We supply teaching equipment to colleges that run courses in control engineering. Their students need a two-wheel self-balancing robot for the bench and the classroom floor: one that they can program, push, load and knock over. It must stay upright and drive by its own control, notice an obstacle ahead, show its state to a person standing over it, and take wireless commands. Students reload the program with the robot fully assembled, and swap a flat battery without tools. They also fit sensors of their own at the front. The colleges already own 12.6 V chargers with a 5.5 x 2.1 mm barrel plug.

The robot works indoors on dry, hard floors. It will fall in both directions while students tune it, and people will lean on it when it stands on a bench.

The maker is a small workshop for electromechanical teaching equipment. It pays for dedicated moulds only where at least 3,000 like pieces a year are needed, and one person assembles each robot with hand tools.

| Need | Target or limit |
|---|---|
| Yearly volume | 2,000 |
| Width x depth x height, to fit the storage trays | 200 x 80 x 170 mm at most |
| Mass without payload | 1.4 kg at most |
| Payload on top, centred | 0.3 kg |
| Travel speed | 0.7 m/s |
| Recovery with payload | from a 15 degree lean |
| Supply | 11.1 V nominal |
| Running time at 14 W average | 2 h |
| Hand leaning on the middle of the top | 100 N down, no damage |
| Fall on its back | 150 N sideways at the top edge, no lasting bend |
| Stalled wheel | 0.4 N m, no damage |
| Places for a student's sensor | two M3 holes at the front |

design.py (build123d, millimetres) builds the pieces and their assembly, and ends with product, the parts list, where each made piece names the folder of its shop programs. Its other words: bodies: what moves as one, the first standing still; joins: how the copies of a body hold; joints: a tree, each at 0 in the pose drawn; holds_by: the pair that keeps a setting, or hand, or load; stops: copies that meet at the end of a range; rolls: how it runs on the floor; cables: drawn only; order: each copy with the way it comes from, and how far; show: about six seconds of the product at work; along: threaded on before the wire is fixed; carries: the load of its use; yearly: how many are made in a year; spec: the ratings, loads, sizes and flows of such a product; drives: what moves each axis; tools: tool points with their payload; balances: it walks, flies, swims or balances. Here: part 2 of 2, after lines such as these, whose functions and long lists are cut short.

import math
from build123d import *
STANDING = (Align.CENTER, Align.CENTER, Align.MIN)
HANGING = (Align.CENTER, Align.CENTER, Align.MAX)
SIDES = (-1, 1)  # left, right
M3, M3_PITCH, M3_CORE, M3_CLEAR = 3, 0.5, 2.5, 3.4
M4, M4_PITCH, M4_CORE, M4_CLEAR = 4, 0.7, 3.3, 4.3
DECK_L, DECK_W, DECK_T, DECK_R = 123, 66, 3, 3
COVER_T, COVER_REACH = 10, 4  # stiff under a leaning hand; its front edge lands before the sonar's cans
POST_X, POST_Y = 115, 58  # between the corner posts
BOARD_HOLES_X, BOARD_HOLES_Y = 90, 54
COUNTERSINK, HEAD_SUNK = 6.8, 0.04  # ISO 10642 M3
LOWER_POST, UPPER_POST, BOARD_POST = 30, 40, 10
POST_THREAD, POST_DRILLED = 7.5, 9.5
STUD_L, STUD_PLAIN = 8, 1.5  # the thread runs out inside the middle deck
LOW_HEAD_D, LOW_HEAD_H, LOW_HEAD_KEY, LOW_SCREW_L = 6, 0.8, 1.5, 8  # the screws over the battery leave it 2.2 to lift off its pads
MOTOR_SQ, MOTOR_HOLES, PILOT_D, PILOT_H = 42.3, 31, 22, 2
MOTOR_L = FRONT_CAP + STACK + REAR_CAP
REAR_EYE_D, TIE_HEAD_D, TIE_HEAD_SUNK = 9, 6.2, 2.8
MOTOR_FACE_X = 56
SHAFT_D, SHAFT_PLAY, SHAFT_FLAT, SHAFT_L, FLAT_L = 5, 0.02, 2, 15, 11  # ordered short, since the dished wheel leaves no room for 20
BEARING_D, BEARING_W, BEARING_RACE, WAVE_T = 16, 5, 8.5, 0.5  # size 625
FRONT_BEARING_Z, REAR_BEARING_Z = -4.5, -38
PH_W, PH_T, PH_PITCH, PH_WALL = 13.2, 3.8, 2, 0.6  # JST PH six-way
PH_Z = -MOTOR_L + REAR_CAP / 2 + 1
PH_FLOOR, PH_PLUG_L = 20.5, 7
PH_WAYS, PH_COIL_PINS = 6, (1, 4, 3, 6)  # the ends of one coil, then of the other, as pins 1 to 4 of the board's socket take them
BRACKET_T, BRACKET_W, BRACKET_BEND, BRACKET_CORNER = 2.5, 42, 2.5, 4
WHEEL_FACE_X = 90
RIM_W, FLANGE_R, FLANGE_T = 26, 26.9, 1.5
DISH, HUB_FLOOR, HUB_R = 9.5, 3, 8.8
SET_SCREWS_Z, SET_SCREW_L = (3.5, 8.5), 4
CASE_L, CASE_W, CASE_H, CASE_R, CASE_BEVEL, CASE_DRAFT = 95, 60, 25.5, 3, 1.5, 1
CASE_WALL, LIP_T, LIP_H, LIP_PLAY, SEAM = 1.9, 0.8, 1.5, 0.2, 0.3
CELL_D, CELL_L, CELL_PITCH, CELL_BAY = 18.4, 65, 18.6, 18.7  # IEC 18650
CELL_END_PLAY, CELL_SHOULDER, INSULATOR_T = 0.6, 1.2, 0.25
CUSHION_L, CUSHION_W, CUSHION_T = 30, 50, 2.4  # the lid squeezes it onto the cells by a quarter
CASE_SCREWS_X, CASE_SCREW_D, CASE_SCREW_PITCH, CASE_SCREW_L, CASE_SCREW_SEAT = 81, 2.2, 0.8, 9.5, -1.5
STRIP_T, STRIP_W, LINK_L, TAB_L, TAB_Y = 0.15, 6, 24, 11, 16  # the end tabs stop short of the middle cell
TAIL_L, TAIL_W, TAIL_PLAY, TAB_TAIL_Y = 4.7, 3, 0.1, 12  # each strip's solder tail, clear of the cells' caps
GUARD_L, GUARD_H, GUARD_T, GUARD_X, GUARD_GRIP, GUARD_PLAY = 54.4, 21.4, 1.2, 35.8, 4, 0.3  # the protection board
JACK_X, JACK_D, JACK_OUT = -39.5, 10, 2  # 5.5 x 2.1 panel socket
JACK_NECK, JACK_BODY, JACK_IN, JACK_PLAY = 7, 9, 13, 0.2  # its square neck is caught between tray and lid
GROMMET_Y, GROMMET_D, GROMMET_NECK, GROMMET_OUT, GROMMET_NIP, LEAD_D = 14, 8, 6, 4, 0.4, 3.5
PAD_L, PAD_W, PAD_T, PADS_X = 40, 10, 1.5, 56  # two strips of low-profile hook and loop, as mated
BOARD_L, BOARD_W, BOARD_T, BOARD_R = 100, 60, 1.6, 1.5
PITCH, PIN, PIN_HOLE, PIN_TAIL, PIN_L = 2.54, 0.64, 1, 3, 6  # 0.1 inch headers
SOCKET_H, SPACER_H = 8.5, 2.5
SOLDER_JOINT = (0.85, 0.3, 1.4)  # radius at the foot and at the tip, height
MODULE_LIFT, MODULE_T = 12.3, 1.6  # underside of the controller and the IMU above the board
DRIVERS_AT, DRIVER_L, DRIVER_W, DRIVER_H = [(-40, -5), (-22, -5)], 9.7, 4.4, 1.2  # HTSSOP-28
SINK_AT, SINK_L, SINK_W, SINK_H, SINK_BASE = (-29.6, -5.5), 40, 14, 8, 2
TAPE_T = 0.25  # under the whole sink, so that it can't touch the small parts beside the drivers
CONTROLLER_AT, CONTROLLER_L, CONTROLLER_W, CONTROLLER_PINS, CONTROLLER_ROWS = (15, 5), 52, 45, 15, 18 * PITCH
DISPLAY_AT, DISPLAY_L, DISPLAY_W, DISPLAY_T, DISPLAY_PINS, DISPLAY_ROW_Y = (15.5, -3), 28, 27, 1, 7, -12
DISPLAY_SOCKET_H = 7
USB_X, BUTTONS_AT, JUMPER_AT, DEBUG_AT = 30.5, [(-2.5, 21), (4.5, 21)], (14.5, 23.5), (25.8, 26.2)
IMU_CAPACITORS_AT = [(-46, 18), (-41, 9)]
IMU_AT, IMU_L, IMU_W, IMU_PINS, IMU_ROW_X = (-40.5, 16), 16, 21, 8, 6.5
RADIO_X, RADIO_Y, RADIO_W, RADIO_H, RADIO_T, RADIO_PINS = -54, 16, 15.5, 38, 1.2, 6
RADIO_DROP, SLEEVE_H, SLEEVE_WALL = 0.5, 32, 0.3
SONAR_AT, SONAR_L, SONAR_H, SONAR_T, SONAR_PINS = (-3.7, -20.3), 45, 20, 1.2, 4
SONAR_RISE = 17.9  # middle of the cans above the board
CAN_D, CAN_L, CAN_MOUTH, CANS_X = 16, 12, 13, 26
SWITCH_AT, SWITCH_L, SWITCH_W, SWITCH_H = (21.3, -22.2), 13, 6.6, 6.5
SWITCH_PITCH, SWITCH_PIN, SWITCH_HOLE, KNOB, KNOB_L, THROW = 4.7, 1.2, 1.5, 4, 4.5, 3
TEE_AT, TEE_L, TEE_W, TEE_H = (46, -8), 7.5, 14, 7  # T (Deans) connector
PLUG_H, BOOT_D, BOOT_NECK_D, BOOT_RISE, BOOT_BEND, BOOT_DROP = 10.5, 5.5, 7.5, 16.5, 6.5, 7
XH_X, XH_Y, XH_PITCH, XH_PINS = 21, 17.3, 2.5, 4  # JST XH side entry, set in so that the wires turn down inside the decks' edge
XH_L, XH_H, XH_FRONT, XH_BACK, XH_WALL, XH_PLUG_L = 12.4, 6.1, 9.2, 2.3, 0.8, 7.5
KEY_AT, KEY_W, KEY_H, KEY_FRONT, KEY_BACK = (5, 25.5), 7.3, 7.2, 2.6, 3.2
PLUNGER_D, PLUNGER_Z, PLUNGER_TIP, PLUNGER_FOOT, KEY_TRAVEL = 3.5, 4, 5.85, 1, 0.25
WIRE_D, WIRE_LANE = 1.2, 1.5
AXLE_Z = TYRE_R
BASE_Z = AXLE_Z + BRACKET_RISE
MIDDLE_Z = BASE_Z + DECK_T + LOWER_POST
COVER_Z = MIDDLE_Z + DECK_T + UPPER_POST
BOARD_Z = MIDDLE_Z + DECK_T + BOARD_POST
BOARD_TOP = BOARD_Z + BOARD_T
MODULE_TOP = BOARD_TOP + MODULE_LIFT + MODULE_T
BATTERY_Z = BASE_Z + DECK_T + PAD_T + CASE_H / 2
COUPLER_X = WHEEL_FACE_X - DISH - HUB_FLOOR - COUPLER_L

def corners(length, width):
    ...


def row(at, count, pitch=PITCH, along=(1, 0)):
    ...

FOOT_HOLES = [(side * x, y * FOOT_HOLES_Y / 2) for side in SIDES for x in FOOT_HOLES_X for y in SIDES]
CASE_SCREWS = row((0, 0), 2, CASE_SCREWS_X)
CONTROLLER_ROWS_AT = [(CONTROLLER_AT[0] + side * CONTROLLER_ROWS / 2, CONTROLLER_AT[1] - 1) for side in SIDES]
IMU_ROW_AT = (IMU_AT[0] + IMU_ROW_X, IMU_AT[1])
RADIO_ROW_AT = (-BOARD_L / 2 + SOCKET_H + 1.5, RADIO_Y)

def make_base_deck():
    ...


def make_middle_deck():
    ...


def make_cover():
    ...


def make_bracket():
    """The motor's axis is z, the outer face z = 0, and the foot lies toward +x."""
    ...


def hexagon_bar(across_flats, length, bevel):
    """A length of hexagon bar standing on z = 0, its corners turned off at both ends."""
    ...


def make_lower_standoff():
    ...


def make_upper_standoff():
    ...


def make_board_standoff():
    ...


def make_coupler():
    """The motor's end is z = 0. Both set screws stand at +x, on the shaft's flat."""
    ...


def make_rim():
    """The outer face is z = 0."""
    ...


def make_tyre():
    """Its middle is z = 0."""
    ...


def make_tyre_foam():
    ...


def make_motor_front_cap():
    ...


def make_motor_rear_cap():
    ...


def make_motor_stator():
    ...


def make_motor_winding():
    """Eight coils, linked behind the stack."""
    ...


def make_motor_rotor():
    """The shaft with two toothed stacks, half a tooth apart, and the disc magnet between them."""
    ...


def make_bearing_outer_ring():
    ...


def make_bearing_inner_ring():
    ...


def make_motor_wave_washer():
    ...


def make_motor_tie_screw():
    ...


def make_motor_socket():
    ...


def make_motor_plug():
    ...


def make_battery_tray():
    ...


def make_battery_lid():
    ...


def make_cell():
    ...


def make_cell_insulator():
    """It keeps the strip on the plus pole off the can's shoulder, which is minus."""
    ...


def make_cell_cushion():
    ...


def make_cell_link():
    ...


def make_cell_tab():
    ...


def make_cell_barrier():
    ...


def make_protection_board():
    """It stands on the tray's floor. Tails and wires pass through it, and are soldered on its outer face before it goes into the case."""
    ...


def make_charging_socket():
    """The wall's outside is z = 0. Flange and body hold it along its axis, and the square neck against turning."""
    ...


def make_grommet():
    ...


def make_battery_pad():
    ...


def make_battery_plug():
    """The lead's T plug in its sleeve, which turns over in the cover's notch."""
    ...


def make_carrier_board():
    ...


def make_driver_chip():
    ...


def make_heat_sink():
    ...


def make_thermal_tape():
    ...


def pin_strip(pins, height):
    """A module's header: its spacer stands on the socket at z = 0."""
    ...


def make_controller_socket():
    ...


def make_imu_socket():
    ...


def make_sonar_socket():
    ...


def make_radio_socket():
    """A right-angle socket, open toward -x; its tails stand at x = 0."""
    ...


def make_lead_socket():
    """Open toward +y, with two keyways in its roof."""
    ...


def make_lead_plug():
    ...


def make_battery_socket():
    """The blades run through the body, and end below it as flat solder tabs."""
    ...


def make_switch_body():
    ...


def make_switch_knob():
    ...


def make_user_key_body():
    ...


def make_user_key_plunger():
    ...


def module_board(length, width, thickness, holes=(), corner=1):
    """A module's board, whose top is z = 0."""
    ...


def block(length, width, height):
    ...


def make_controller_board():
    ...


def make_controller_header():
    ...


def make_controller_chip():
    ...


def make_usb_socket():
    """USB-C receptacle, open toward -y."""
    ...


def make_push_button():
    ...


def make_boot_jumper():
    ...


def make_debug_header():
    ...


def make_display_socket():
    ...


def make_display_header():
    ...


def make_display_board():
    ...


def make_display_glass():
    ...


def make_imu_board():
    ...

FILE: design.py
def make_imu_header():
    return pin_strip(IMU_PINS, MODULE_LIFT - SOCKET_H)


def make_imu_chip():
    return block(4, 4, 0.9)  # QFN-24


def make_imu_capacitor():
    return block(3.2, 1.6, 1.6)


def make_radio_board():
    """It stands in the y-z plane, with the radio's can on its inner face and its header's solder joints on the outer."""
    with BuildPart() as board:
        Box(RADIO_T, RADIO_W, RADIO_H, align=STANDING)
        with Locations((RADIO_T, 0, 7)):
            Box(RADIO_T, RADIO_W - 3, RADIO_H - 12, align=STANDING)
        with Locations([Pos(x, y, RADIO_DROP + PITCH / 2) * Rot(0, -90, 0) for x, y in row((-RADIO_T / 2, 0), RADIO_PINS, along=(0, 1))]):
            Cone(*SOLDER_JOINT, align=STANDING)
    return board.part


def make_radio_sleeve():
    with BuildPart() as sleeve:
        with BuildSketch(Plane.XY.offset(SPACER_H + 1)):
            with Locations((RADIO_T / 2, 0)):
                RectangleRounded(2 * RADIO_T + 2 * SLEEVE_WALL, RADIO_W + 2 * SLEEVE_WALL, SLEEVE_WALL)
                Rectangle(2 * RADIO_T, RADIO_W, mode=Mode.SUBTRACT)
        extrude(amount=SLEEVE_H)
    return sleeve.part


def make_radio_header():
    return pin_strip(RADIO_PINS, -BOARD_L / 2 - RADIO_X - RADIO_T / 2)


def make_sonar_board():
    """Its front is z = 0; three chips lie on its back."""
    with BuildPart() as board:
        add(module_board(SONAR_L, SONAR_H, SONAR_T, corners(SONAR_L - 3.6, SONAR_H - 3.6)))
        with Locations([(x, 2, -SONAR_T) for x in (-14, 0, 14)]):
            Box(4, 9, 1.5, align=HANGING)
    return board.part


def make_sonar_can():
    with BuildPart() as can:
        Cylinder(CAN_D / 2, CAN_L, align=STANDING)
        fillet(can.edges().sort_by(Axis.Z)[-1], 0.6)
        with Locations((0, 0, 1)):
            Cylinder(CAN_MOUTH / 2, CAN_L, align=STANDING, mode=Mode.SUBTRACT)
    return can.part


def make_sonar_liner():
    with BuildPart() as liner:
        with Locations((0, 0, 1)):
            Cylinder(CAN_MOUTH / 2, CAN_L - 1.4, align=STANDING)
        with Locations((0, 0, CAN_L / 2)):
            Cylinder(CAN_MOUTH / 2 - 0.3, CAN_L, align=STANDING, mode=Mode.SUBTRACT)
    return liner.part


def make_sonar_cone():
    with BuildPart() as cone:
        with BuildSketch(Plane.XZ):
            Polygon((0, CAN_L / 2), (1.5, CAN_L / 2), (3.6, CAN_L / 2 + 2), (3.3, CAN_L / 2 + 2.2), (0.8, CAN_L / 2 + 0.8), (0, CAN_L / 2 + 1.2), align=None)
        revolve(axis=Axis.Z)
    return cone.part


def make_sonar_crystal():
    with BuildPart() as crystal:
        with BuildSketch():
            SlotOverall(10.4, 3.8)
        extrude(amount=3.4)
        fillet(crystal.edges().group_by(Axis.Z)[-1], 0.5)
    return crystal.part


def make_sonar_header():
    return pin_strip(SONAR_PINS, SPACER_H)


# ---------------------------------------------------------------- screws and nuts

def pan_screw(diameter, length, head, height):
    """ISO 7045, with its cross recess."""
    tip = 0.12 * diameter
    with BuildPart() as screw:
        with BuildSketch(Plane.XZ):
            with BuildLine():
                Polyline((0.29 * head, height), (0, height), (0, -length), (diameter / 2 - tip, -length), (diameter / 2, tip - length), (diameter / 2, 0), (head / 2, 0), (head / 2, 0.42 * height))
                TangentArc((head / 2, 0.42 * height), (0.29 * head, height), tangent=(0, 1))
            make_face()
        revolve(axis=Axis.Z)
        with BuildSketch(Plane.XZ, Plane.YZ):
            Polygon((-0.27 * head, height), (-0.08 * head, 0.3 * height), (0.08 * head, 0.3 * height), (0.27 * head, height), align=None)
        extrude(amount=0.06 * head, both=True, mode=Mode.SUBTRACT)
    return screw.part


def make_short_screw():
    return pan_screw(M3, 6, 5.6, 2.4)


def make_base_screw():
    return pan_screw(M4, 8, 8, 3.1)


def make_cover_screw():
    return pan_screw(M4, 16, 8, 3.1)


def make_wheel_screw():
    return pan_screw(M4, 8, 8, 3.1)


def make_case_screw():
    return pan_screw(CASE_SCREW_D, CASE_SCREW_L, 4.2, 1.8)


def make_standoff_screw():
    """M3 with an ultra-low head, which bears flat on the acrylic."""
    with BuildPart() as screw:
        Cylinder(LOW_HEAD_D / 2, LOW_HEAD_H, align=STANDING)
        Cylinder(M3 / 2, LOW_SCREW_L, align=HANGING)
        chamfer([screw.edges().sort_by(Axis.Z)[end] for end in (0, -1)], 0.3)
        with BuildSketch(Plane.XY.offset(LOW_HEAD_H)):
            RegularPolygon(LOW_HEAD_KEY / 2, 6, major_radius=False)
        extrude(amount=-LOW_HEAD_KEY, mode=Mode.SUBTRACT)
    return screw.part


def countersunk_screw(length):
    """ISO 10642 M3."""
    with BuildPart() as screw:
        with BuildSketch(Plane.XZ):
            Polygon((0, 0), (0, -length), (1.2, -length), (M3 / 2, 0.3 - length), (M3 / 2, -1.86), (3.36, 0), align=None)
        revolve(axis=Axis.Z)
        with BuildSketch():
            RegularPolygon(1, 6, major_radius=False)
        extrude(amount=-1.3, mode=Mode.SUBTRACT)
    return screw.part


def make_bracket_screw():
    return countersunk_screw(10)


def make_motor_screw():
    return countersunk_screw(6)


def make_bracket_nut():
    """ISO 10511 M3, with its nylon insert."""
    with BuildPart() as nut:
        add(hexagon_bar(5.5, 2.4, 0.4))
        with Locations((0, 0, 2.4)):
            Cone(2.6, 2.2, 1.6, align=STANDING)
        Hole(M3 / 2)
    return nut.part


def make_set_screw():
    with BuildPart() as screw:
        Cylinder(M3 / 2, SET_SCREW_L, align=HANGING)
        chamfer(screw.edges().sort_by(Axis.Z)[0], 0.36)
        with BuildSketch():
            RegularPolygon(0.75, 6, major_radius=False)
        extrude(amount=-1.5, mode=Mode.SUBTRACT)
    return screw.part


if __name__ == "__main__":
    DOWN = Rot(180, 0, 0)
    ACROSS = Rot(0, 0, 90)
    motors = [Pos(side * MOTOR_FACE_X, 0, AXLE_Z) * Rot(0, side * 90, 0) for side in SIDES]
    couplers = [motor * Pos(0, 0, COUPLER_X - MOTOR_FACE_X) for motor in motors]
    wheels = [motor * Pos(0, 0, WHEEL_FACE_X - MOTOR_FACE_X) for motor in motors]
    posts, board_posts = corners(POST_X, POST_Y), corners(BOARD_HOLES_X, BOARD_HOLES_Y)
    flange_holes = corners(MOTOR_HOLES, MOTOR_HOLES)
    battery = Pos(0, 0, BATTERY_Z)
    on_board = lambda at, rise=0: Pos(*at, BOARD_TOP + rise)
    on_module = lambda x, y, rise=0: Pos(x, y, MODULE_TOP + rise)
    display_row = (DISPLAY_AT[0], DISPLAY_AT[1] + DISPLAY_ROW_Y)
    display_top = DISPLAY_SOCKET_H + SPACER_H + DISPLAY_T
    sonar = on_board((SONAR_AT[0], SONAR_AT[1] - PITCH / 2 - SONAR_T), SONAR_RISE) * Rot(90, 0, 0)
    cans = [sonar * Pos(side * CANS_X / 2, 0) for side in SIDES]
    radio = on_board((RADIO_X, RADIO_Y), -RADIO_DROP)
    cells = [battery * Pos(-way * CELL_L / 2, k * CELL_PITCH) * Rot(0, way * 90, 0) for k, way in ((-1, 1), (0, -1), (1, 1))]
    cell_ends = [battery * Rot(0, 0, turn) * Pos((CELL_L + STRIP_T) / 2, 0) for turn in (180, 0)]
    jack = battery * Pos(JACK_X, CASE_W / 2) * Rot(-90, 0, 0)

    bracket, lower_standoff, upper_standoff, board_standoff = make_bracket(), make_lower_standoff(), make_upper_standoff(), make_board_standoff()
    coupler, rim, tyre, tyre_foam = make_coupler(), make_rim(), make_tyre(), make_tyre_foam()
    front_cap, rear_cap, stator, winding, rotor = make_motor_front_cap(), make_motor_rear_cap(), make_motor_stator(), make_motor_winding(), make_motor_rotor()
    outer_ring, inner_ring, wave_washer, tie_screw = make_bearing_outer_ring(), make_bearing_inner_ring(), make_motor_wave_washer(), make_motor_tie_screw()
    short_screw, base_screw, cover_screw, standoff_screw, wheel_screw = make_short_screw(), make_base_screw(), make_cover_screw(), make_standoff_screw(), make_wheel_screw()
    bracket_screw, bracket_nut, motor_screw, set_screw = make_bracket_screw(), make_bracket_nut(), make_motor_screw(), make_set_screw()

    assembly = Compound(children=[
        Pos(0, 0, BASE_Z) * make_base_deck(),  # Base deck-1
        Pos(0, 0, MIDDLE_Z) * make_middle_deck(),  # Middle deck-1
        Pos(0, 0, COVER_Z) * make_cover(),  # Cover-1
        *[Rot(0, 0, turn) * Pos(MOTOR_FACE_X + BRACKET_T, 0, AXLE_Z) * Rot(0, -90, 0) * bracket for turn in (180, 0)],  # Bracket
        *[Pos(x, y, BASE_Z + DECK_T - HEAD_SUNK) * bracket_screw for x, y in FOOT_HOLES],  # Bracket screw
        *[Pos(x, y, BASE_Z - BRACKET_T) * DOWN * ACROSS * bracket_nut for x, y in FOOT_HOLES],  # Bracket nut
        *[Pos(x, y, BASE_Z + DECK_T) * lower_standoff for x, y in posts],  # Lower standoff
        *[Pos(x, y, MIDDLE_Z + DECK_T) * upper_standoff for x, y in posts],  # Upper standoff
        *[Pos(x, y, MIDDLE_Z + DECK_T) * board_standoff for x, y in board_posts],  # Board standoff
        *[Pos(x, y, BASE_Z) * DOWN * base_screw for x, y in posts],  # Base screw
        *[Pos(x, y, COVER_Z + COVER_T) * cover_screw for x, y in posts],  # Cover screw
        *[Pos(x, y, MIDDLE_Z) * DOWN * standoff_screw for x, y in board_posts],  # Standoff screw
        *[Pos(x, y, BOARD_TOP) * short_screw for x, y in board_posts],  # Board screw

        *[motor * front_cap for motor in motors],  # Motor front cap
        *[motor * rear_cap for motor in motors],  # Motor rear cap
        *[motor * stator for motor in motors],  # Motor stator
        *[motor * winding for motor in motors],  # Motor winding
        *[motor * rotor for motor in motors],  # Motor rotor
        *[motor * Pos(0, 0, z) * outer_ring for motor in motors for z in (FRONT_BEARING_Z, REAR_BEARING_Z)],  # Bearing outer ring
        *[motor * Pos(0, 0, z) * inner_ring for motor in motors for z in (FRONT_BEARING_Z, REAR_BEARING_Z)],  # Bearing inner ring
        *[motor * Pos(0, 0, REAR_BEARING_Z - WAVE_T) * wave_washer for motor in motors],  # Motor wave washer
        *[motor * Pos(x, y, TIE_HEAD_SUNK - MOTOR_L) * DOWN * tie_screw for motor in motors for x, y in flange_holes],  # Motor tie screw
        *[motor * Pos(x, y, BRACKET_T - HEAD_SUNK) * motor_screw for motor in motors for x, y in flange_holes],  # Motor screw
        *[motor * make_motor_socket() for motor in motors],  # Motor socket
        *[motor * make_motor_plug() for motor in motors],  # Motor plug

        *[place * coupler for place in couplers],  # Coupler
        *[place * Pos(SHAFT_FLAT + SET_SCREW_L, 0, z) * Rot(0, 90, 0) * set_screw for place in couplers for z in SET_SCREWS_Z],  # Set screw
        *[wheel * rim for wheel in wheels],  # Rim
        *[wheel * Pos(0, 0, -RIM_W / 2) * tyre for wheel in wheels],  # Tyre
        *[wheel * Pos(0, 0, -RIM_W / 2) * tyre_foam for wheel in wheels],  # Tyre foam
        *[wheel * Pos(0, 0, -DISH) * wheel_screw for wheel in wheels],  # Wheel screw

        *[Pos(x, y, BASE_Z + DECK_T) * make_battery_pad() for x, y in row((0, 0), 2, PADS_X)],  # Battery pad
        battery * make_battery_tray(),  # Battery tray-1
        battery * make_battery_lid(),  # Battery lid-1
        *[battery * Pos(x, y, CASE_SCREW_SEAT) * DOWN * make_case_screw() for x, y in CASE_SCREWS],  # Case screw
        *[cell * make_cell() for cell in cells],  # Cell
        *[cell * Pos(0, 0, CELL_L - CELL_SHOULDER) * make_cell_insulator() for cell in cells],  # Cell insulator
        battery * Pos(0, 0, CASE_H / 2 - CASE_WALL - CUSHION_T) * make_cell_cushion(),  # Cell cushion-1
        *[end * Pos(0, CELL_PITCH / 2) * make_cell_link() for end in cell_ends],  # Cell link
        *[end * Pos(0, -TAB_Y) * make_cell_tab() for end in cell_ends],  # Cell tab
        battery * Pos(GUARD_X - (GUARD_T + INSULATOR_T) / 2, 0) * make_cell_barrier(),  # Cell barrier-1
        battery * Pos(GUARD_X, 0) * make_protection_board(),  # Protection board-1
        jack * make_charging_socket(),  # Charging socket-1
        battery * Pos(CASE_L / 2, GROMMET_Y) * Rot(0, 90, 0) * make_grommet(),  # Grommet-1
        on_board(TEE_AT, TEE_H) * make_battery_plug(),  # Battery plug-1

        Pos(0, 0, BOARD_Z) * make_carrier_board(),  # Carrier board-1
        *[on_board(at) * make_driver_chip() for at in DRIVERS_AT],  # Driver chip
        on_board(SINK_AT, DRIVER_H) * make_thermal_tape(),  # Thermal tape-1
        on_board(SINK_AT, DRIVER_H + TAPE_T) * make_heat_sink(),  # Heat sink-1
        *[on_board(at) * ACROSS * make_controller_socket() for at in CONTROLLER_ROWS_AT],  # Controller socket
        on_board(IMU_ROW_AT) * ACROSS * make_imu_socket(),  # IMU socket-1
        on_board(SONAR_AT) * make_sonar_socket(),  # Sonar socket-1
        on_board(RADIO_ROW_AT) * make_radio_socket(),  # Radio socket-1
        on_board(TEE_AT) * make_battery_socket(),  # Battery socket-1
        *[on_board((side * XH_X, XH_Y)) * make_lead_socket() for side in SIDES],  # Lead socket
        *[on_board((side * XH_X, XH_Y + XH_FRONT - XH_PLUG_L / 2 + 1)) * make_lead_plug() for side in SIDES],  # Lead plug
        on_board(SWITCH_AT) * make_switch_body(),  # Switch body-1
        on_board(SWITCH_AT) * Pos(-THROW / 2, 0) * make_switch_knob(),  # Switch knob-1
        on_board(KEY_AT) * make_user_key_body(),  # User key body-1
        on_board(KEY_AT) * make_user_key_plunger(),  # User key plunger-1

        on_module(*CONTROLLER_AT) * make_controller_board(),  # Controller board-1
        *[on_board(at, SOCKET_H) * ACROSS * make_controller_header() for at in CONTROLLER_ROWS_AT],  # Controller header
        on_module(*DISPLAY_AT) * make_controller_chip(),  # Controller chip-1
        on_module(USB_X, CONTROLLER_AT[1] - CONTROLLER_W / 2) * make_usb_socket(),  # USB socket-1
        *[on_module(*at) * make_push_button() for at in BUTTONS_AT],  # Push button
        on_module(*JUMPER_AT) * make_boot_jumper(),  # Boot jumper-1
        on_module(*DEBUG_AT) * make_debug_header(),  # Debug header-1
        on_module(*display_row) * make_display_socket(),  # Display socket-1
        on_module(*display_row, DISPLAY_SOCKET_H) * make_display_header(),  # Display header-1
        on_module(*DISPLAY_AT, display_top) * make_display_board(),  # Display board-1
        on_module(*DISPLAY_AT, display_top) * make_display_glass(),  # Display glass-1
        on_module(*IMU_AT) * make_imu_board(),  # IMU board-1
        on_board(IMU_ROW_AT, SOCKET_H) * ACROSS * make_imu_header(),  # IMU header-1
        on_module(*IMU_AT) * make_imu_chip(),  # IMU chip-1
        *[on_module(*at) * make_imu_capacitor() for at in IMU_CAPACITORS_AT],  # IMU capacitor
        radio * make_radio_board(),  # Radio board-1
        radio * make_radio_sleeve(),  # Radio sleeve-1
        on_board((-BOARD_L / 2, RADIO_Y), PITCH / 2) * Rot(0, -90, 0) * ACROSS * make_radio_header(),  # Radio header-1
        sonar * make_sonar_board(),  # Sonar board-1
        *[can * make_sonar_can() for can in cans],  # Sonar can
        *[can * make_sonar_liner() for can in cans],  # Sonar liner
        *[can * make_sonar_cone() for can in cans],  # Sonar cone
        sonar * Pos(0, SONAR_H / 2 - 2.6) * make_sonar_crystal(),  # Sonar crystal-1
        on_board(SONAR_AT, SOCKET_H) * make_sonar_header(),  # Sonar header-1
    ])


# ---------------------------------------------------------------- product

def copies(name, *numbers):
    return [f"{name}-{n}" for n in numbers]


def unit(name, parts):
    """The pieces of one bought unit, from {piece: (finish, material, grams)}."""
    return {piece: {"bought": name, "finish": finish, "material": material, "grams": grams} for piece, (finish, material, grams) in parts.items()}


def bought(name, finish, material, grams):
    return {"bought": name, "finish": finish, "material": material, "grams": grams}


def thread(male, diameter, pitch, z0, z1, at=(0, 0)):
    return {"male": male, "d": diameter, "pitch": pitch, "from": [*at, z0], "to": [*at, z1]}


def put(names, way=None, travel=None):
    return {"put": names, **({"from": way, "travel": travel} if way else {})}


def motor_turning(n):
    return [f"Motor rotor-{n}", *copies("Bearing inner ring", 2 * n - 1, 2 * n)]


def motor_copies(n):
    return [*(f"Motor {part}-{n}" for part in ("front cap", "rear cap", "stator", "winding", "wave washer", "socket")), *copies("Bearing outer ring", 2 * n - 1, 2 * n),
            *copies("Motor tie screw", *range(4 * n - 3, 4 * n + 1)), *motor_turning(n)]


def wheel_copies(n):
    return [*motor_turning(n), *(f"{piece}-{n}" for piece in ("Coupler", "Rim", "Tyre", "Tyre foam", "Wheel screw")), *copies("Set screw", 2 * n - 1, 2 * n)]


def drive_steps(n, side):
    out = [side, 0, 0]
    return [{"put": motor_copies(n), "path": [[-side * (SHAFT_L + 1), 0, 0], [0, 0, -60]]},
            put(copies("Motor screw", *range(4 * n - 3, 4 * n + 1)), out, 15),
            put([f"Coupler-{n}"], out, 20),
            put(copies("Set screw", 2 * n - 1, 2 * n), [0, 0, -side], 10)]


def wheel_steps(n, side):
    out = [side, 0, 0]
    return [{"group": f"tyre {n}", "steps": [put([f"Tyre-{n}"]), put([f"Tyre foam-{n}"], out, 30)]},
            {"group": f"wheel {n}", "steps": [put([f"Rim-{n}"]), put([f"@tyre {n}"], out, 35)]},
            put([f"@wheel {n}"], out, 30), put([f"Wheel screw-{n}"], out, 25)]


def motor_lead(side):
    """Four wires from the motor's plug, up through the decks' notches behind the battery, to the carrier board."""
    x, y, wires = side * (MOTOR_FACE_X + PH_Z), PH_FLOOR + PH_PLUG_L, []
    bend, end, entry = 3 * WIRE_D + 0.1, XH_Y + XH_FRONT + 1, BOARD_TOP + XH_H / 2
    back = y + bend
    for k, (pin, colour) in enumerate(zip(PH_COIL_PINS, ("black", "green", "red", "blue"))):
        lane, fan = side * XH_X + (k - 1.5) * XH_PITCH, math.radians(20 * (k - 1.5))
        z, aside, up = AXLE_Z + side * ((PH_WAYS + 1) / 2 - pin) * PH_PITCH, math.sin(fan), math.cos(fan)
        wires.append({"d": WIRE_D, "finish": f"{colour} plastic", "through": [
            ["body", [x, y, z], [0, 1, 0]], ["body", [x + bend * aside, back, z + bend * up], [aside, 0, up]], ["body", [lane, back, BASE_Z], [0, 0, 1]],
            ["body", [lane, back, MIDDLE_Z + DECK_T], [0, 0, 1]], ["body", [lane, end + bend, entry - bend], [0, 0, 1]], ["body", [lane, end, entry], [0, -1, 0]]]})
    return wires


def pack_wire(colour, *points):
    """A wire inside the battery, through (place, direction) pairs measured from the middle of its seam."""
    return {"d": WIRE_D, "finish": f"{colour} plastic", "through": [["body", [x, y, BATTERY_Z + z], list(way)] for (x, y, z), way in points]}


UP, BELOW, EAST = [0, 0, 1], [0, 0, -1], (1, 0, 0)
FOUR, EIGHT = range(1, 5), range(1, 9)
CELL_END, GUARD_FACE, GROOVE_Z, JACK_END = CELL_L / 2 + STRIP_T, GUARD_X - GUARD_T / 2, 7.2, CASE_W / 2 - JACK_IN
TAIL_END = CELL_L / 2 + TAIL_L - WIRE_D
USER_KEY = ["User key body-1", "User key plunger-1"]
CONTROLLER = ["Controller board-1", *copies("Controller header", 1, 2), "Controller chip-1", "USB socket-1", *copies("Push button", 1, 2), "Boot jumper-1", "Debug header-1", "Display socket-1"]
SONAR = ["Sonar board-1", "Sonar header-1", "Sonar crystal-1", *(f"Sonar {part}-{n}" for part in ("can", "liner", "cone") for n in (1, 2))]
SOCKETS = [*copies("Controller socket", 1, 2), "IMU socket-1", "Sonar socket-1", "Radio socket-1", "Battery socket-1", *copies("Lead socket", 1, 2)]

product = {
    "name": "Two-wheel self-balancing robot",
    "yearly": 2000,
    "pieces": {
        "Base deck": {"folder": "base_deck", "material": "aluminium 5052-H32", "finish": "#1b1b1d anodised"},
        "Middle deck": {"folder": "middle_deck", "material": "acrylic", "finish": "black plastic"},
        "Cover": {"folder": "cover", "material": "acrylic", "finish": "clear"},
        "Bracket": {"folder": "bracket", "material": "aluminium 5052-H32", "finish": "#1b1b1d anodised"},
        "Coupler": {"folder": "coupler", "material": "brass C360", "finish": "brass"},
        "Rim": {"folder": "rim", "material": "ABS", "finish": "#3cc3d8 metallic paint"},
        "Tyre": {"folder": "tyre", "material": "rubber NR", "finish": "black rubber"},
        "Tyre foam": {"folder": "tyre_foam", "material": "foam", "finish": "dark grey foam"},
        "Carrier board": {"folder": "carrier_board", "material": "FR4", "finish": "#1d8a4e plastic"},
        "Heat sink": {"folder": "heat_sink", "material": "aluminium 6063-T6", "finish": "aluminium"},

        **unit("NEMA 17 stepper motor 42 x 41, 1.8 deg, 1.5 A, 0.4 N m, flatted shaft 5 x 15, coils on pins 1-4 and 3-6", {
            "Motor front cap": ("#262626 paint", "aluminium A380", 26), "Motor rear cap": ("#262626 paint", "aluminium A380", 31),
            "Motor stator": ("#2e2d2c paint", "electrical steel M400-50A", 135), "Motor winding": ("copper", "copper", 25), "Motor rotor": ("steel", "steel C45", 60),
            "Bearing outer ring": ("steel", "bearing steel 100Cr6", 3.5), "Bearing inner ring": ("steel", "bearing steel 100Cr6", 1.4),
            "Motor wave washer": ("blackened steel", "spring steel", 0.2), "Motor socket": ("white plastic", "PA6", 0.4), "Motor tie screw": ("nickel", "bolt steel 23MnB4", 1.9)}),
        **unit("battery pack E326S, lithium-ion 3S 11.1 V 2600 mAh, cased, with 8 A protection board, thermistor and 5.5 x 2.1 charging socket", {
            "Battery tray": ("black plastic", "ABS V0", 19), "Battery lid": ("black plastic", "ABS V0", 18), "Case screw": ("blackened steel", "bolt steel 23MnB4", 0.4),
            "Cell": ("#3b7fc4 paint", "steel DC01", 46), "Cell insulator": ("#4f7a5a plastic", "card", 0.05), "Cell cushion": ("dark grey foam", "foam", 0.3),
            "Cell link": ("nickel", "steel DC01", 0.2), "Cell tab": ("nickel", "steel DC01", 0.1), "Cell barrier": ("#4f7a5a plastic", "card", 0.15),
            "Protection board": ("#1d8a4e plastic", "FR4", 4), "Charging socket": ("nickel", "PBT-GF30", 1.5), "Grommet": ("black rubber", "rubber EPDM", 0.3)}),
        **unit("STM32F103C8T6 controller module 5 V 0.25 W", {
            "Controller board": ("#1d8a4e plastic", "FR4", 7), "Controller header": ("black plastic", "PBT-GF30", 1), "Controller chip": ("black plastic", "bakelite", 0.2),
            "USB socket": ("steel", "stainless steel 304", 0.8), "Push button": ("black plastic", "PA6", 0.3), "Boot jumper": ("black plastic", "PBT-GF30", 0.3),
            "Debug header": ("nickel", "brass C260", 0.3), "Display socket": ("black plastic", "PBT-GF30", 0.5)}),
        **unit("OLED display module 0.96 inch 128 x 64, 3.3 V 0.07 W", {
            "Display board": ("#1b5a8c plastic", "FR4", 1.5), "Display glass": ("#101418 plastic", "glass", 1.8), "Display header": ("black plastic", "PBT-GF30", 0.4)}),
        **unit("GY-521 MPU6050 inertial module 3.3 V 0.02 W", {
            "IMU board": ("#1b4a8c plastic", "FR4", 1.1), "IMU header": ("black plastic", "PBT-GF30", 0.5), "IMU chip": ("black plastic", "bakelite", 0.1), "IMU capacitor": ("#d9962b plastic", "bakelite", 0.05)}),
        **unit("Bluetooth LE serial module 5 V 0.05 W", {
            "Radio board": ("#4f9fb4 plastic", "FR4", 2.6), "Radio sleeve": ("clear", "PVC", 0.4), "Radio header": ("black plastic", "PBT-GF30", 0.4)}),
        **unit("HC-SR04 ultrasonic module 5 V 0.08 W", {
            "Sonar board": ("#1b5a8c plastic", "FR4", 3), "Sonar can": ("aluminium", "aluminium 1050-H14", 1.4), "Sonar liner": ("black plastic", "ABS", 0.7),
            "Sonar cone": ("aluminium", "aluminium 1050-H14", 0.1), "Sonar crystal": ("nickel", "steel DC01", 0.5), "Sonar header": ("black plastic", "PBT-GF30", 0.3)}),
        **unit("slide switch SPDT 30 V 3 A, right angle", {"Switch body": ("nickel", "steel DC01", 1.3), "Switch knob": ("black plastic", "PA6", 0.2)}),
        **unit("tactile switch 6 x 6, right angle, 12 V 50 mA, 1.6 N, sprung by its own dome", {"User key body": ("nickel", "steel DC01", 0.4), "User key plunger": ("black plastic", "PA6", 0.05)}),

        "Driver chip": bought("TMC2226-SA stepper driver chip 29 V 2 A, 0.9 W", "black plastic", "bakelite", 0.12),
        "Thermal tape": bought("thermal tape 40 x 14 x 0.25, insulating, adhesive on both sides", "white plastic", "PET", 0.2),
        "Controller socket": bought("pin socket 1 x 15, 2.54 mm", "black plastic", "PBT-GF30", 1.2),
        "IMU socket": bought("pin socket 1 x 8, 2.54 mm", "black plastic", "PBT-GF30", 0.7),
        "Sonar socket": bought("pin socket 1 x 4, 2.54 mm", "black plastic", "PBT-GF30", 0.35),
        "Radio socket": bought("pin socket 1 x 6, 2.54 mm, right angle", "black plastic", "PBT-GF30", 0.55),
        "Lead socket": bought("JST S4B-XH-A header 3 A", "white plastic", "PA6", 0.6),
        "Lead plug": bought("JST XHP-4 plug 3 A", "white plastic", "PA6", 0.4),
        "Motor plug": bought("JST PHR-6 plug 2 A", "white plastic", "PA6", 0.4),
        "Battery socket": bought("T connector 25 A, male, with flat solder tabs", "#9c1c1c plastic", "PA6", 2.2),
        "Battery plug": bought("T plug 25 A, female, sleeved", "black plastic", "PA6", 4),
        "Battery pad": bought("low-profile hook-and-loop strip 40 x 10, 1.5 mated, self-adhesive", "black fabric", "fabric", 0.4),

        "Lower standoff": {**bought("hexagon standoff M4 x 30, 7 across flats, drawn steel with 400 MPa yield, female at both ends", "nickel", "steel C45", 8.2),
                           "threads": [thread(False, M4, M4_PITCH, 0, POST_THREAD), thread(False, M4, M4_PITCH, LOWER_POST, LOWER_POST - POST_THREAD)]},
        "Upper standoff": {**bought("hexagon standoff M4 x 40, 7 across flats, drawn steel with 400 MPa yield, male and female, stud with nylon patch", "nickel", "steel C45", 13.2),
                           "threads": [thread(True, M4, M4_PITCH, -STUD_PLAIN, -STUD_L), thread(False, M4, M4_PITCH, UPPER_POST, UPPER_POST - POST_THREAD)]},
        "Board standoff": {**bought("hexagon standoff M3 x 10, tapped through", "brass", "brass C360", 1), "threads": [thread(False, M3, M3_PITCH, 0, BOARD_POST)]},
        "Bracket screw": {"bought": "ISO10642 M3x10", "finish": "blackened steel"},
        "Bracket nut": {"bought": "ISO10511 M3"},
        "Base screw": {"bought": "ISO7045 M4x8", "finish": "nickel"},
        "Cover screw": {"bought": "ISO7045 M4x16", "finish": "nickel"},
        "Standoff screw": {**bought("ultra-low-head socket screw M3 x 8, head 6 x 0.8, with nylon patch", "blackened steel", "bolt steel 23MnB4", 0.5),
                           "threads": [thread(True, M3, M3_PITCH, 0, -LOW_SCREW_L)]},
        "Board screw": {"bought": "ISO7045 M3x6", "finish": "nickel"},

        "Motor screw": {"bought": "ISO10642 M3x6", "finish": "blackened steel"},
        "Wheel screw": {"bought": "ISO7045 M4x8", "finish": "nickel"},
        "Set screw": {"bought": "ISO4026 M3x4"},
    },
    "bodies": {"body": [], "left wheel": wheel_copies(1), "right wheel": wheel_copies(2), "switch knob": ["Switch knob-1"], "key plunger": ["User key plunger-1"]},
    # Only the set screws and motor screws, which meet nothing but metal, take a medium thread locker; it is no join here
    # Liquid locker cracks acrylic and ABS, so all other screws and the standoffs' studs go in dry, and are bought with a nylon patch.
    # Over the patch's drag, M3 through acrylic is tightened by 0.06 N m (9 MPa under a standoff), M4 by 0.2 N m (9 MPa under a post) and the wheel screws by 0.3 N m (10 MPa on the hub).
    "joins": [
        *[[f"Tyre-{n}", f"Rim-{n}", "press"] for n in (1, 2)],
        # Their 8 cm2 hold 55 to 80 N in shear, 30 times the pack's weight; by hand it peels up 2 mm and slides out at the front.
        *[[pad, piece, "glue"] for pad in copies("Battery pad", 1, 2) for piece in ("Base deck-1", "Battery tray-1")],
        ["Cell cushion-1", "Battery lid-1", "glue"], ["Cell barrier-1", "Protection board-1", "glue"], *[[f"Cell insulator-{n}", f"Cell-{n}", "glue"] for n in (1, 2, 3)],
        *[[strip, f"Cell-{n}", "weld"] for strip, n in (("Cell link-1", 1), ("Cell link-1", 2), ("Cell link-2", 2), ("Cell link-2", 3), ("Cell tab-1", 3), ("Cell tab-2", 1))],
        *[[strip, "Protection board-1", "solder"] for strip in ("Cell link-2", "Cell tab-2")],
        *[[part, "Carrier board-1", "solder"] for part in (*SOCKETS, "Switch body-1", "User key body-1", *copies("Driver chip", 1, 2))],
        *[["Thermal tape-1", piece, "glue"] for piece in ("Heat sink-1", *copies("Driver chip", 1, 2))],
        *[[f"{module} header-1", f"{module} socket-1", "press"] for module in ("Controller", "IMU", "Sonar", "Radio", "Display")],
        ["Controller header-2", "Controller socket-2", "press"], ["Battery plug-1", "Battery socket-1", "press"],
        *[[f"Lead plug-{n}", f"Lead socket-{n}", "press"] for n in (1, 2)],
        *[[f"Motor plug-{n}", f"Motor socket-{n}", "press"] for n in (1, 2)],
    ],
    "joints": [
        *[{"name": name, "type": "hinge", "on": "body", "moves": name, "at": [side * MOTOR_FACE_X, 0, AXLE_Z], "axis": [1, 0, 0]} for name, side in zip(("left wheel", "right wheel"), SIDES)],
        {"name": "power switch", "type": "slide", "on": "body", "moves": "switch knob", "at": [*SWITCH_AT, BOARD_TOP + SWITCH_H / 2], "axis": [1, 0, 0], "range": [0, THROW], "holds_by": ["Switch body-1", "Switch knob-1"]},
        {"name": "user key", "type": "slide", "on": "body", "moves": "key plunger", "at": [*KEY_AT, BOARD_TOP + PLUNGER_Z], "axis": [0, -1, 0], "range": [0, KEY_TRAVEL], "holds_by": "hand"},
    ],
    "stops": [{"joint": "power switch", "at": at, "between": ["Switch knob-1", "Switch body-1"]} for at in (0, THROW)]
             + [{"joint": "user key", "at": at, "between": USER_KEY} for at in (0, KEY_TRAVEL)],
    # Direct drive. The motor holds 0.4 N m at its full 1.5 A; the drivers are set to 1.06 A rms, which keeps it near 50 C
    # and gives 0.28 N m holding and 0.2 N m up to 200 rpm (0.7 m/s). With the payload, a lean of 15 degrees asks 0.10 N m of each.
    "drives": [{"joint": name, "by": [f"Motor stator-{n}", f"Motor rotor-{n}"], "rated": 0.2, "peak": 0.28, "speed": 1200, "brake": False} for n, name in ((1, "left wheel"), (2, "right wheel"))],
    "tools": [{"on": "Cover-1", "at": [0, 0, COVER_Z + COVER_T], "payload_kg": 0.3}],
    "carries": [{"on": ["Cover-1"], "newtons": 3}],
    "balances": True,
    "rolls": {"along": [0, -1, 0], "wheels": [["left wheel", "Tyre-1"], ["right wheel", "Tyre-2"]]},
    # Rails
    #   VBAT 11.1 V (12.6 V full), 8 A: the pack's three 18650 cells behind their protection board; battery lead and T connector; charged at the barrel socket.
    #   VM 11.1 V, 3 A: VBAT through the fuse and the slide switch, which is the only stop and cuts both drivers.
    #   5 V, 1 A: TPS54302 from VM, set to 5.3 V, through a Schottky diode, so that a USB or serial lead can't feed VM; for the controller, the sonar and the radio.
    #   3.3 V, 0.3 A: AMS1117 from 5 V, for the drivers' logic and the IMU.
    # Loads and inputs
    #   Each motor, 1.5 A peak a phase: a TMC2226 (2 A) under the heat sink, by 0.8 mm tracks (2 A) and four 24 AWG wires from an XH socket to the motor's PH socket. No brakes, encoders or fans.
    #   Both leads are alike, with their middle wires crossed: XH 1 and 2 (bridge B) go to PH 1 and 4, XH 3 and 4 (bridge A) to PH 3 and 6.
    #   IMU (I2C), sonar (trigger, echo) and radio (UART) reach the controller by their sockets and the board's tracks; the display plugs into the controller.
    #   The user key at the board's rear edge is in parallel with the controller's own, which lies under the cover; the power switch serves as reset.
    #   Programs are loaded by USB-C from the front, or by the debug header through the cover's rear notch.
    #   The battery's voltage reaches the controller's ADC by a divider.
    "cables": [
        *motor_lead(-1), *motor_lead(1),
        {"d": LEAD_D, "finish": "black rubber", "through": [
            ["body", [GUARD_X + GUARD_T / 2, GROMMET_Y, BATTERY_Z], EAST], ["body", [CASE_L / 2 + GROMMET_OUT, GROMMET_Y, BATTERY_Z], EAST],
            ["body", [DECK_L / 2 + 3, GROMMET_Y - 1, MIDDLE_Z - 2], [0, -0.2, 1]], ["body", [TEE_AT[0] + 2 * BOOT_BEND, TEE_AT[1], BOARD_TOP + TEE_H + BOOT_RISE - BOOT_DROP], UP]]},
        pack_wire("white", ((-TAIL_END, -CELL_PITCH / 2, STRIP_W / 2), UP), ((4 - TAIL_END, -CELL_PITCH / 2, GROOVE_Z), EAST), ((GUARD_FACE, -CELL_PITCH / 2, GROOVE_Z), EAST)),
        pack_wire("black", ((-TAIL_END, TAB_TAIL_Y, STRIP_W / 2), UP), ((4 - TAIL_END, CELL_PITCH / 2 + WIRE_LANE, GROOVE_Z), EAST), ((GUARD_FACE, CELL_PITCH / 2 + WIRE_LANE, GROOVE_Z), EAST)),
        *[pack_wire(colour, ((JACK_X - 2 * lane * WIRE_LANE, JACK_END, 2), (0, -1, 0)), ((-CELL_END - 1, CELL_PITCH / 2 - lane * WIRE_LANE, GROOVE_Z), EAST),
                    ((GUARD_FACE, CELL_PITCH / 2 - lane * WIRE_LANE, GROOVE_Z), EAST)) for colour, lane in (("red", 1), ("black", 0))],
    ],
    "order": [
        put(["Base deck-1"]), put(copies("Bracket", 1, 2), BELOW, 20), put(copies("Bracket screw", *EIGHT), UP, 15), put(copies("Bracket nut", *EIGHT), BELOW, 8),
        *drive_steps(1, -1), *drive_steps(2, 1),
        put(copies("Lower standoff", *FOUR), UP, 10), put(copies("Base screw", *FOUR), BELOW, 12),
        put(copies("Battery pad", 1, 2), UP, 35),
        {"group": "middle deck", "steps": [put(["Middle deck-1"]), put(copies("Board standoff", *FOUR), UP, 10), put(copies("Standoff screw", *FOUR), BELOW, 12)]},
        put(["@middle deck"], UP, 20), put(copies("Upper standoff", *FOUR), UP, 25),
        {"group": "carrier", "steps": [put(["Carrier board-1"]), put(copies("Driver chip", 1, 2), UP, 10), put(SOCKETS, UP, 10), put(["Switch body-1", "Switch knob-1"], UP, 15), put(USER_KEY, UP, 15),
                                       put(["Thermal tape-1"], UP, 15), put(["Heat sink-1"], UP, 15)]},
        put(["@carrier"], UP, 40), put(copies("Board screw", *FOUR), UP, 20),
        # The pack comes built in this order from its maker, and slides into the finished frame from the front.
        {"group": "cells", "steps": [put(["Cell-2"]), put(["Cell-1"], [0, -1, 0], 10), put(["Cell-3"], [0, 1, 0], 10),
                                     put(["Cell insulator-2"], [-1, 0, 0], 10), put(copies("Cell insulator", 1, 3), [1, 0, 0], 10),
                                     put(["Cell link-1", "Cell tab-1"], [-1, 0, 0], 10), put(["Cell link-2", "Cell tab-2"], [1, 0, 0], 10),
                                     put(["Protection board-1", "Cell barrier-1"], [1, 0, 0], 10)]},
        {"group": "lid", "steps": [put(["Battery lid-1"]), put(["Cell cushion-1"], BELOW, 15)]},
        {"group": "battery", "steps": [put(["Battery tray-1"]), put(["@cells"], UP, 25), put(["Charging socket-1", "Grommet-1"], UP, 25),
                                       put(["@lid"], UP, 20), put(copies("Case screw", 1, 2), BELOW, 25)]},
        {"put": ["@battery"], "path": [[0, 0, 2], [0, -DECK_W - 5, 0]]},
        put(copies("Lead plug", 1, 2), [0, 1, 0], 15), put(copies("Motor plug", 1, 2), [0, 1, 0], 15),
        put(CONTROLLER, UP, 30), put(["Display board-1", "Display glass-1", "Display header-1"], UP, 15),
        put(["IMU board-1", "IMU header-1", "IMU chip-1", *copies("IMU capacitor", 1, 2)], UP, 30), put(SONAR, UP, 30),
        put(["Radio board-1", "Radio sleeve-1", "Radio header-1"], [-1, 0, 0], 20), put(["Battery plug-1"], UP, 30),
        *wheel_steps(1, -1), *wheel_steps(2, 1),
        put(["Cover-1"], UP, 20), put(copies("Cover screw", *FOUR), UP, 20),
    ],
    "show": [
        {"move": {"roll": 220}, "seconds": 1.8},
        {"move": {"roll": 0}, "seconds": 1.6},
        {"move": {"left wheel": 360, "right wheel": -360}, "seconds": 1.4},
        {"move": {"left wheel": 0, "right wheel": 0}, "seconds": 1.4},
    ],
    # The loads are a hand that leans on the cover, the robot's fall onto the cover's rear edge, and a stalled wheel.
    "spec": {"grams": 1300, "size": [180, 70, 154], "mates": [["Bracket-1", "NEMA 17"]], "volts": 11.1, "watts": 14, "run_hours": 2,
             "loads": [{"on": "Cover-1", "newtons": 100, "way": BELOW}, {"on": "Cover-1", "newtons": 150, "way": [0, -1, 0]},
                       *[{"joint": name, "newton_metres": 0.4} for name in ("left wheel", "right wheel")]]},
}
product["pieces"]["Motor front cap"]["threads"] = [thread(False, M3, M3_PITCH, 0, -4.5, at) for at in corners(MOTOR_HOLES, MOTOR_HOLES)]
product["pieces"]["Case screw"]["threads"] = [thread(True, CASE_SCREW_D, -CASE_SCREW_PITCH, 0, -CASE_SCREW_L)]
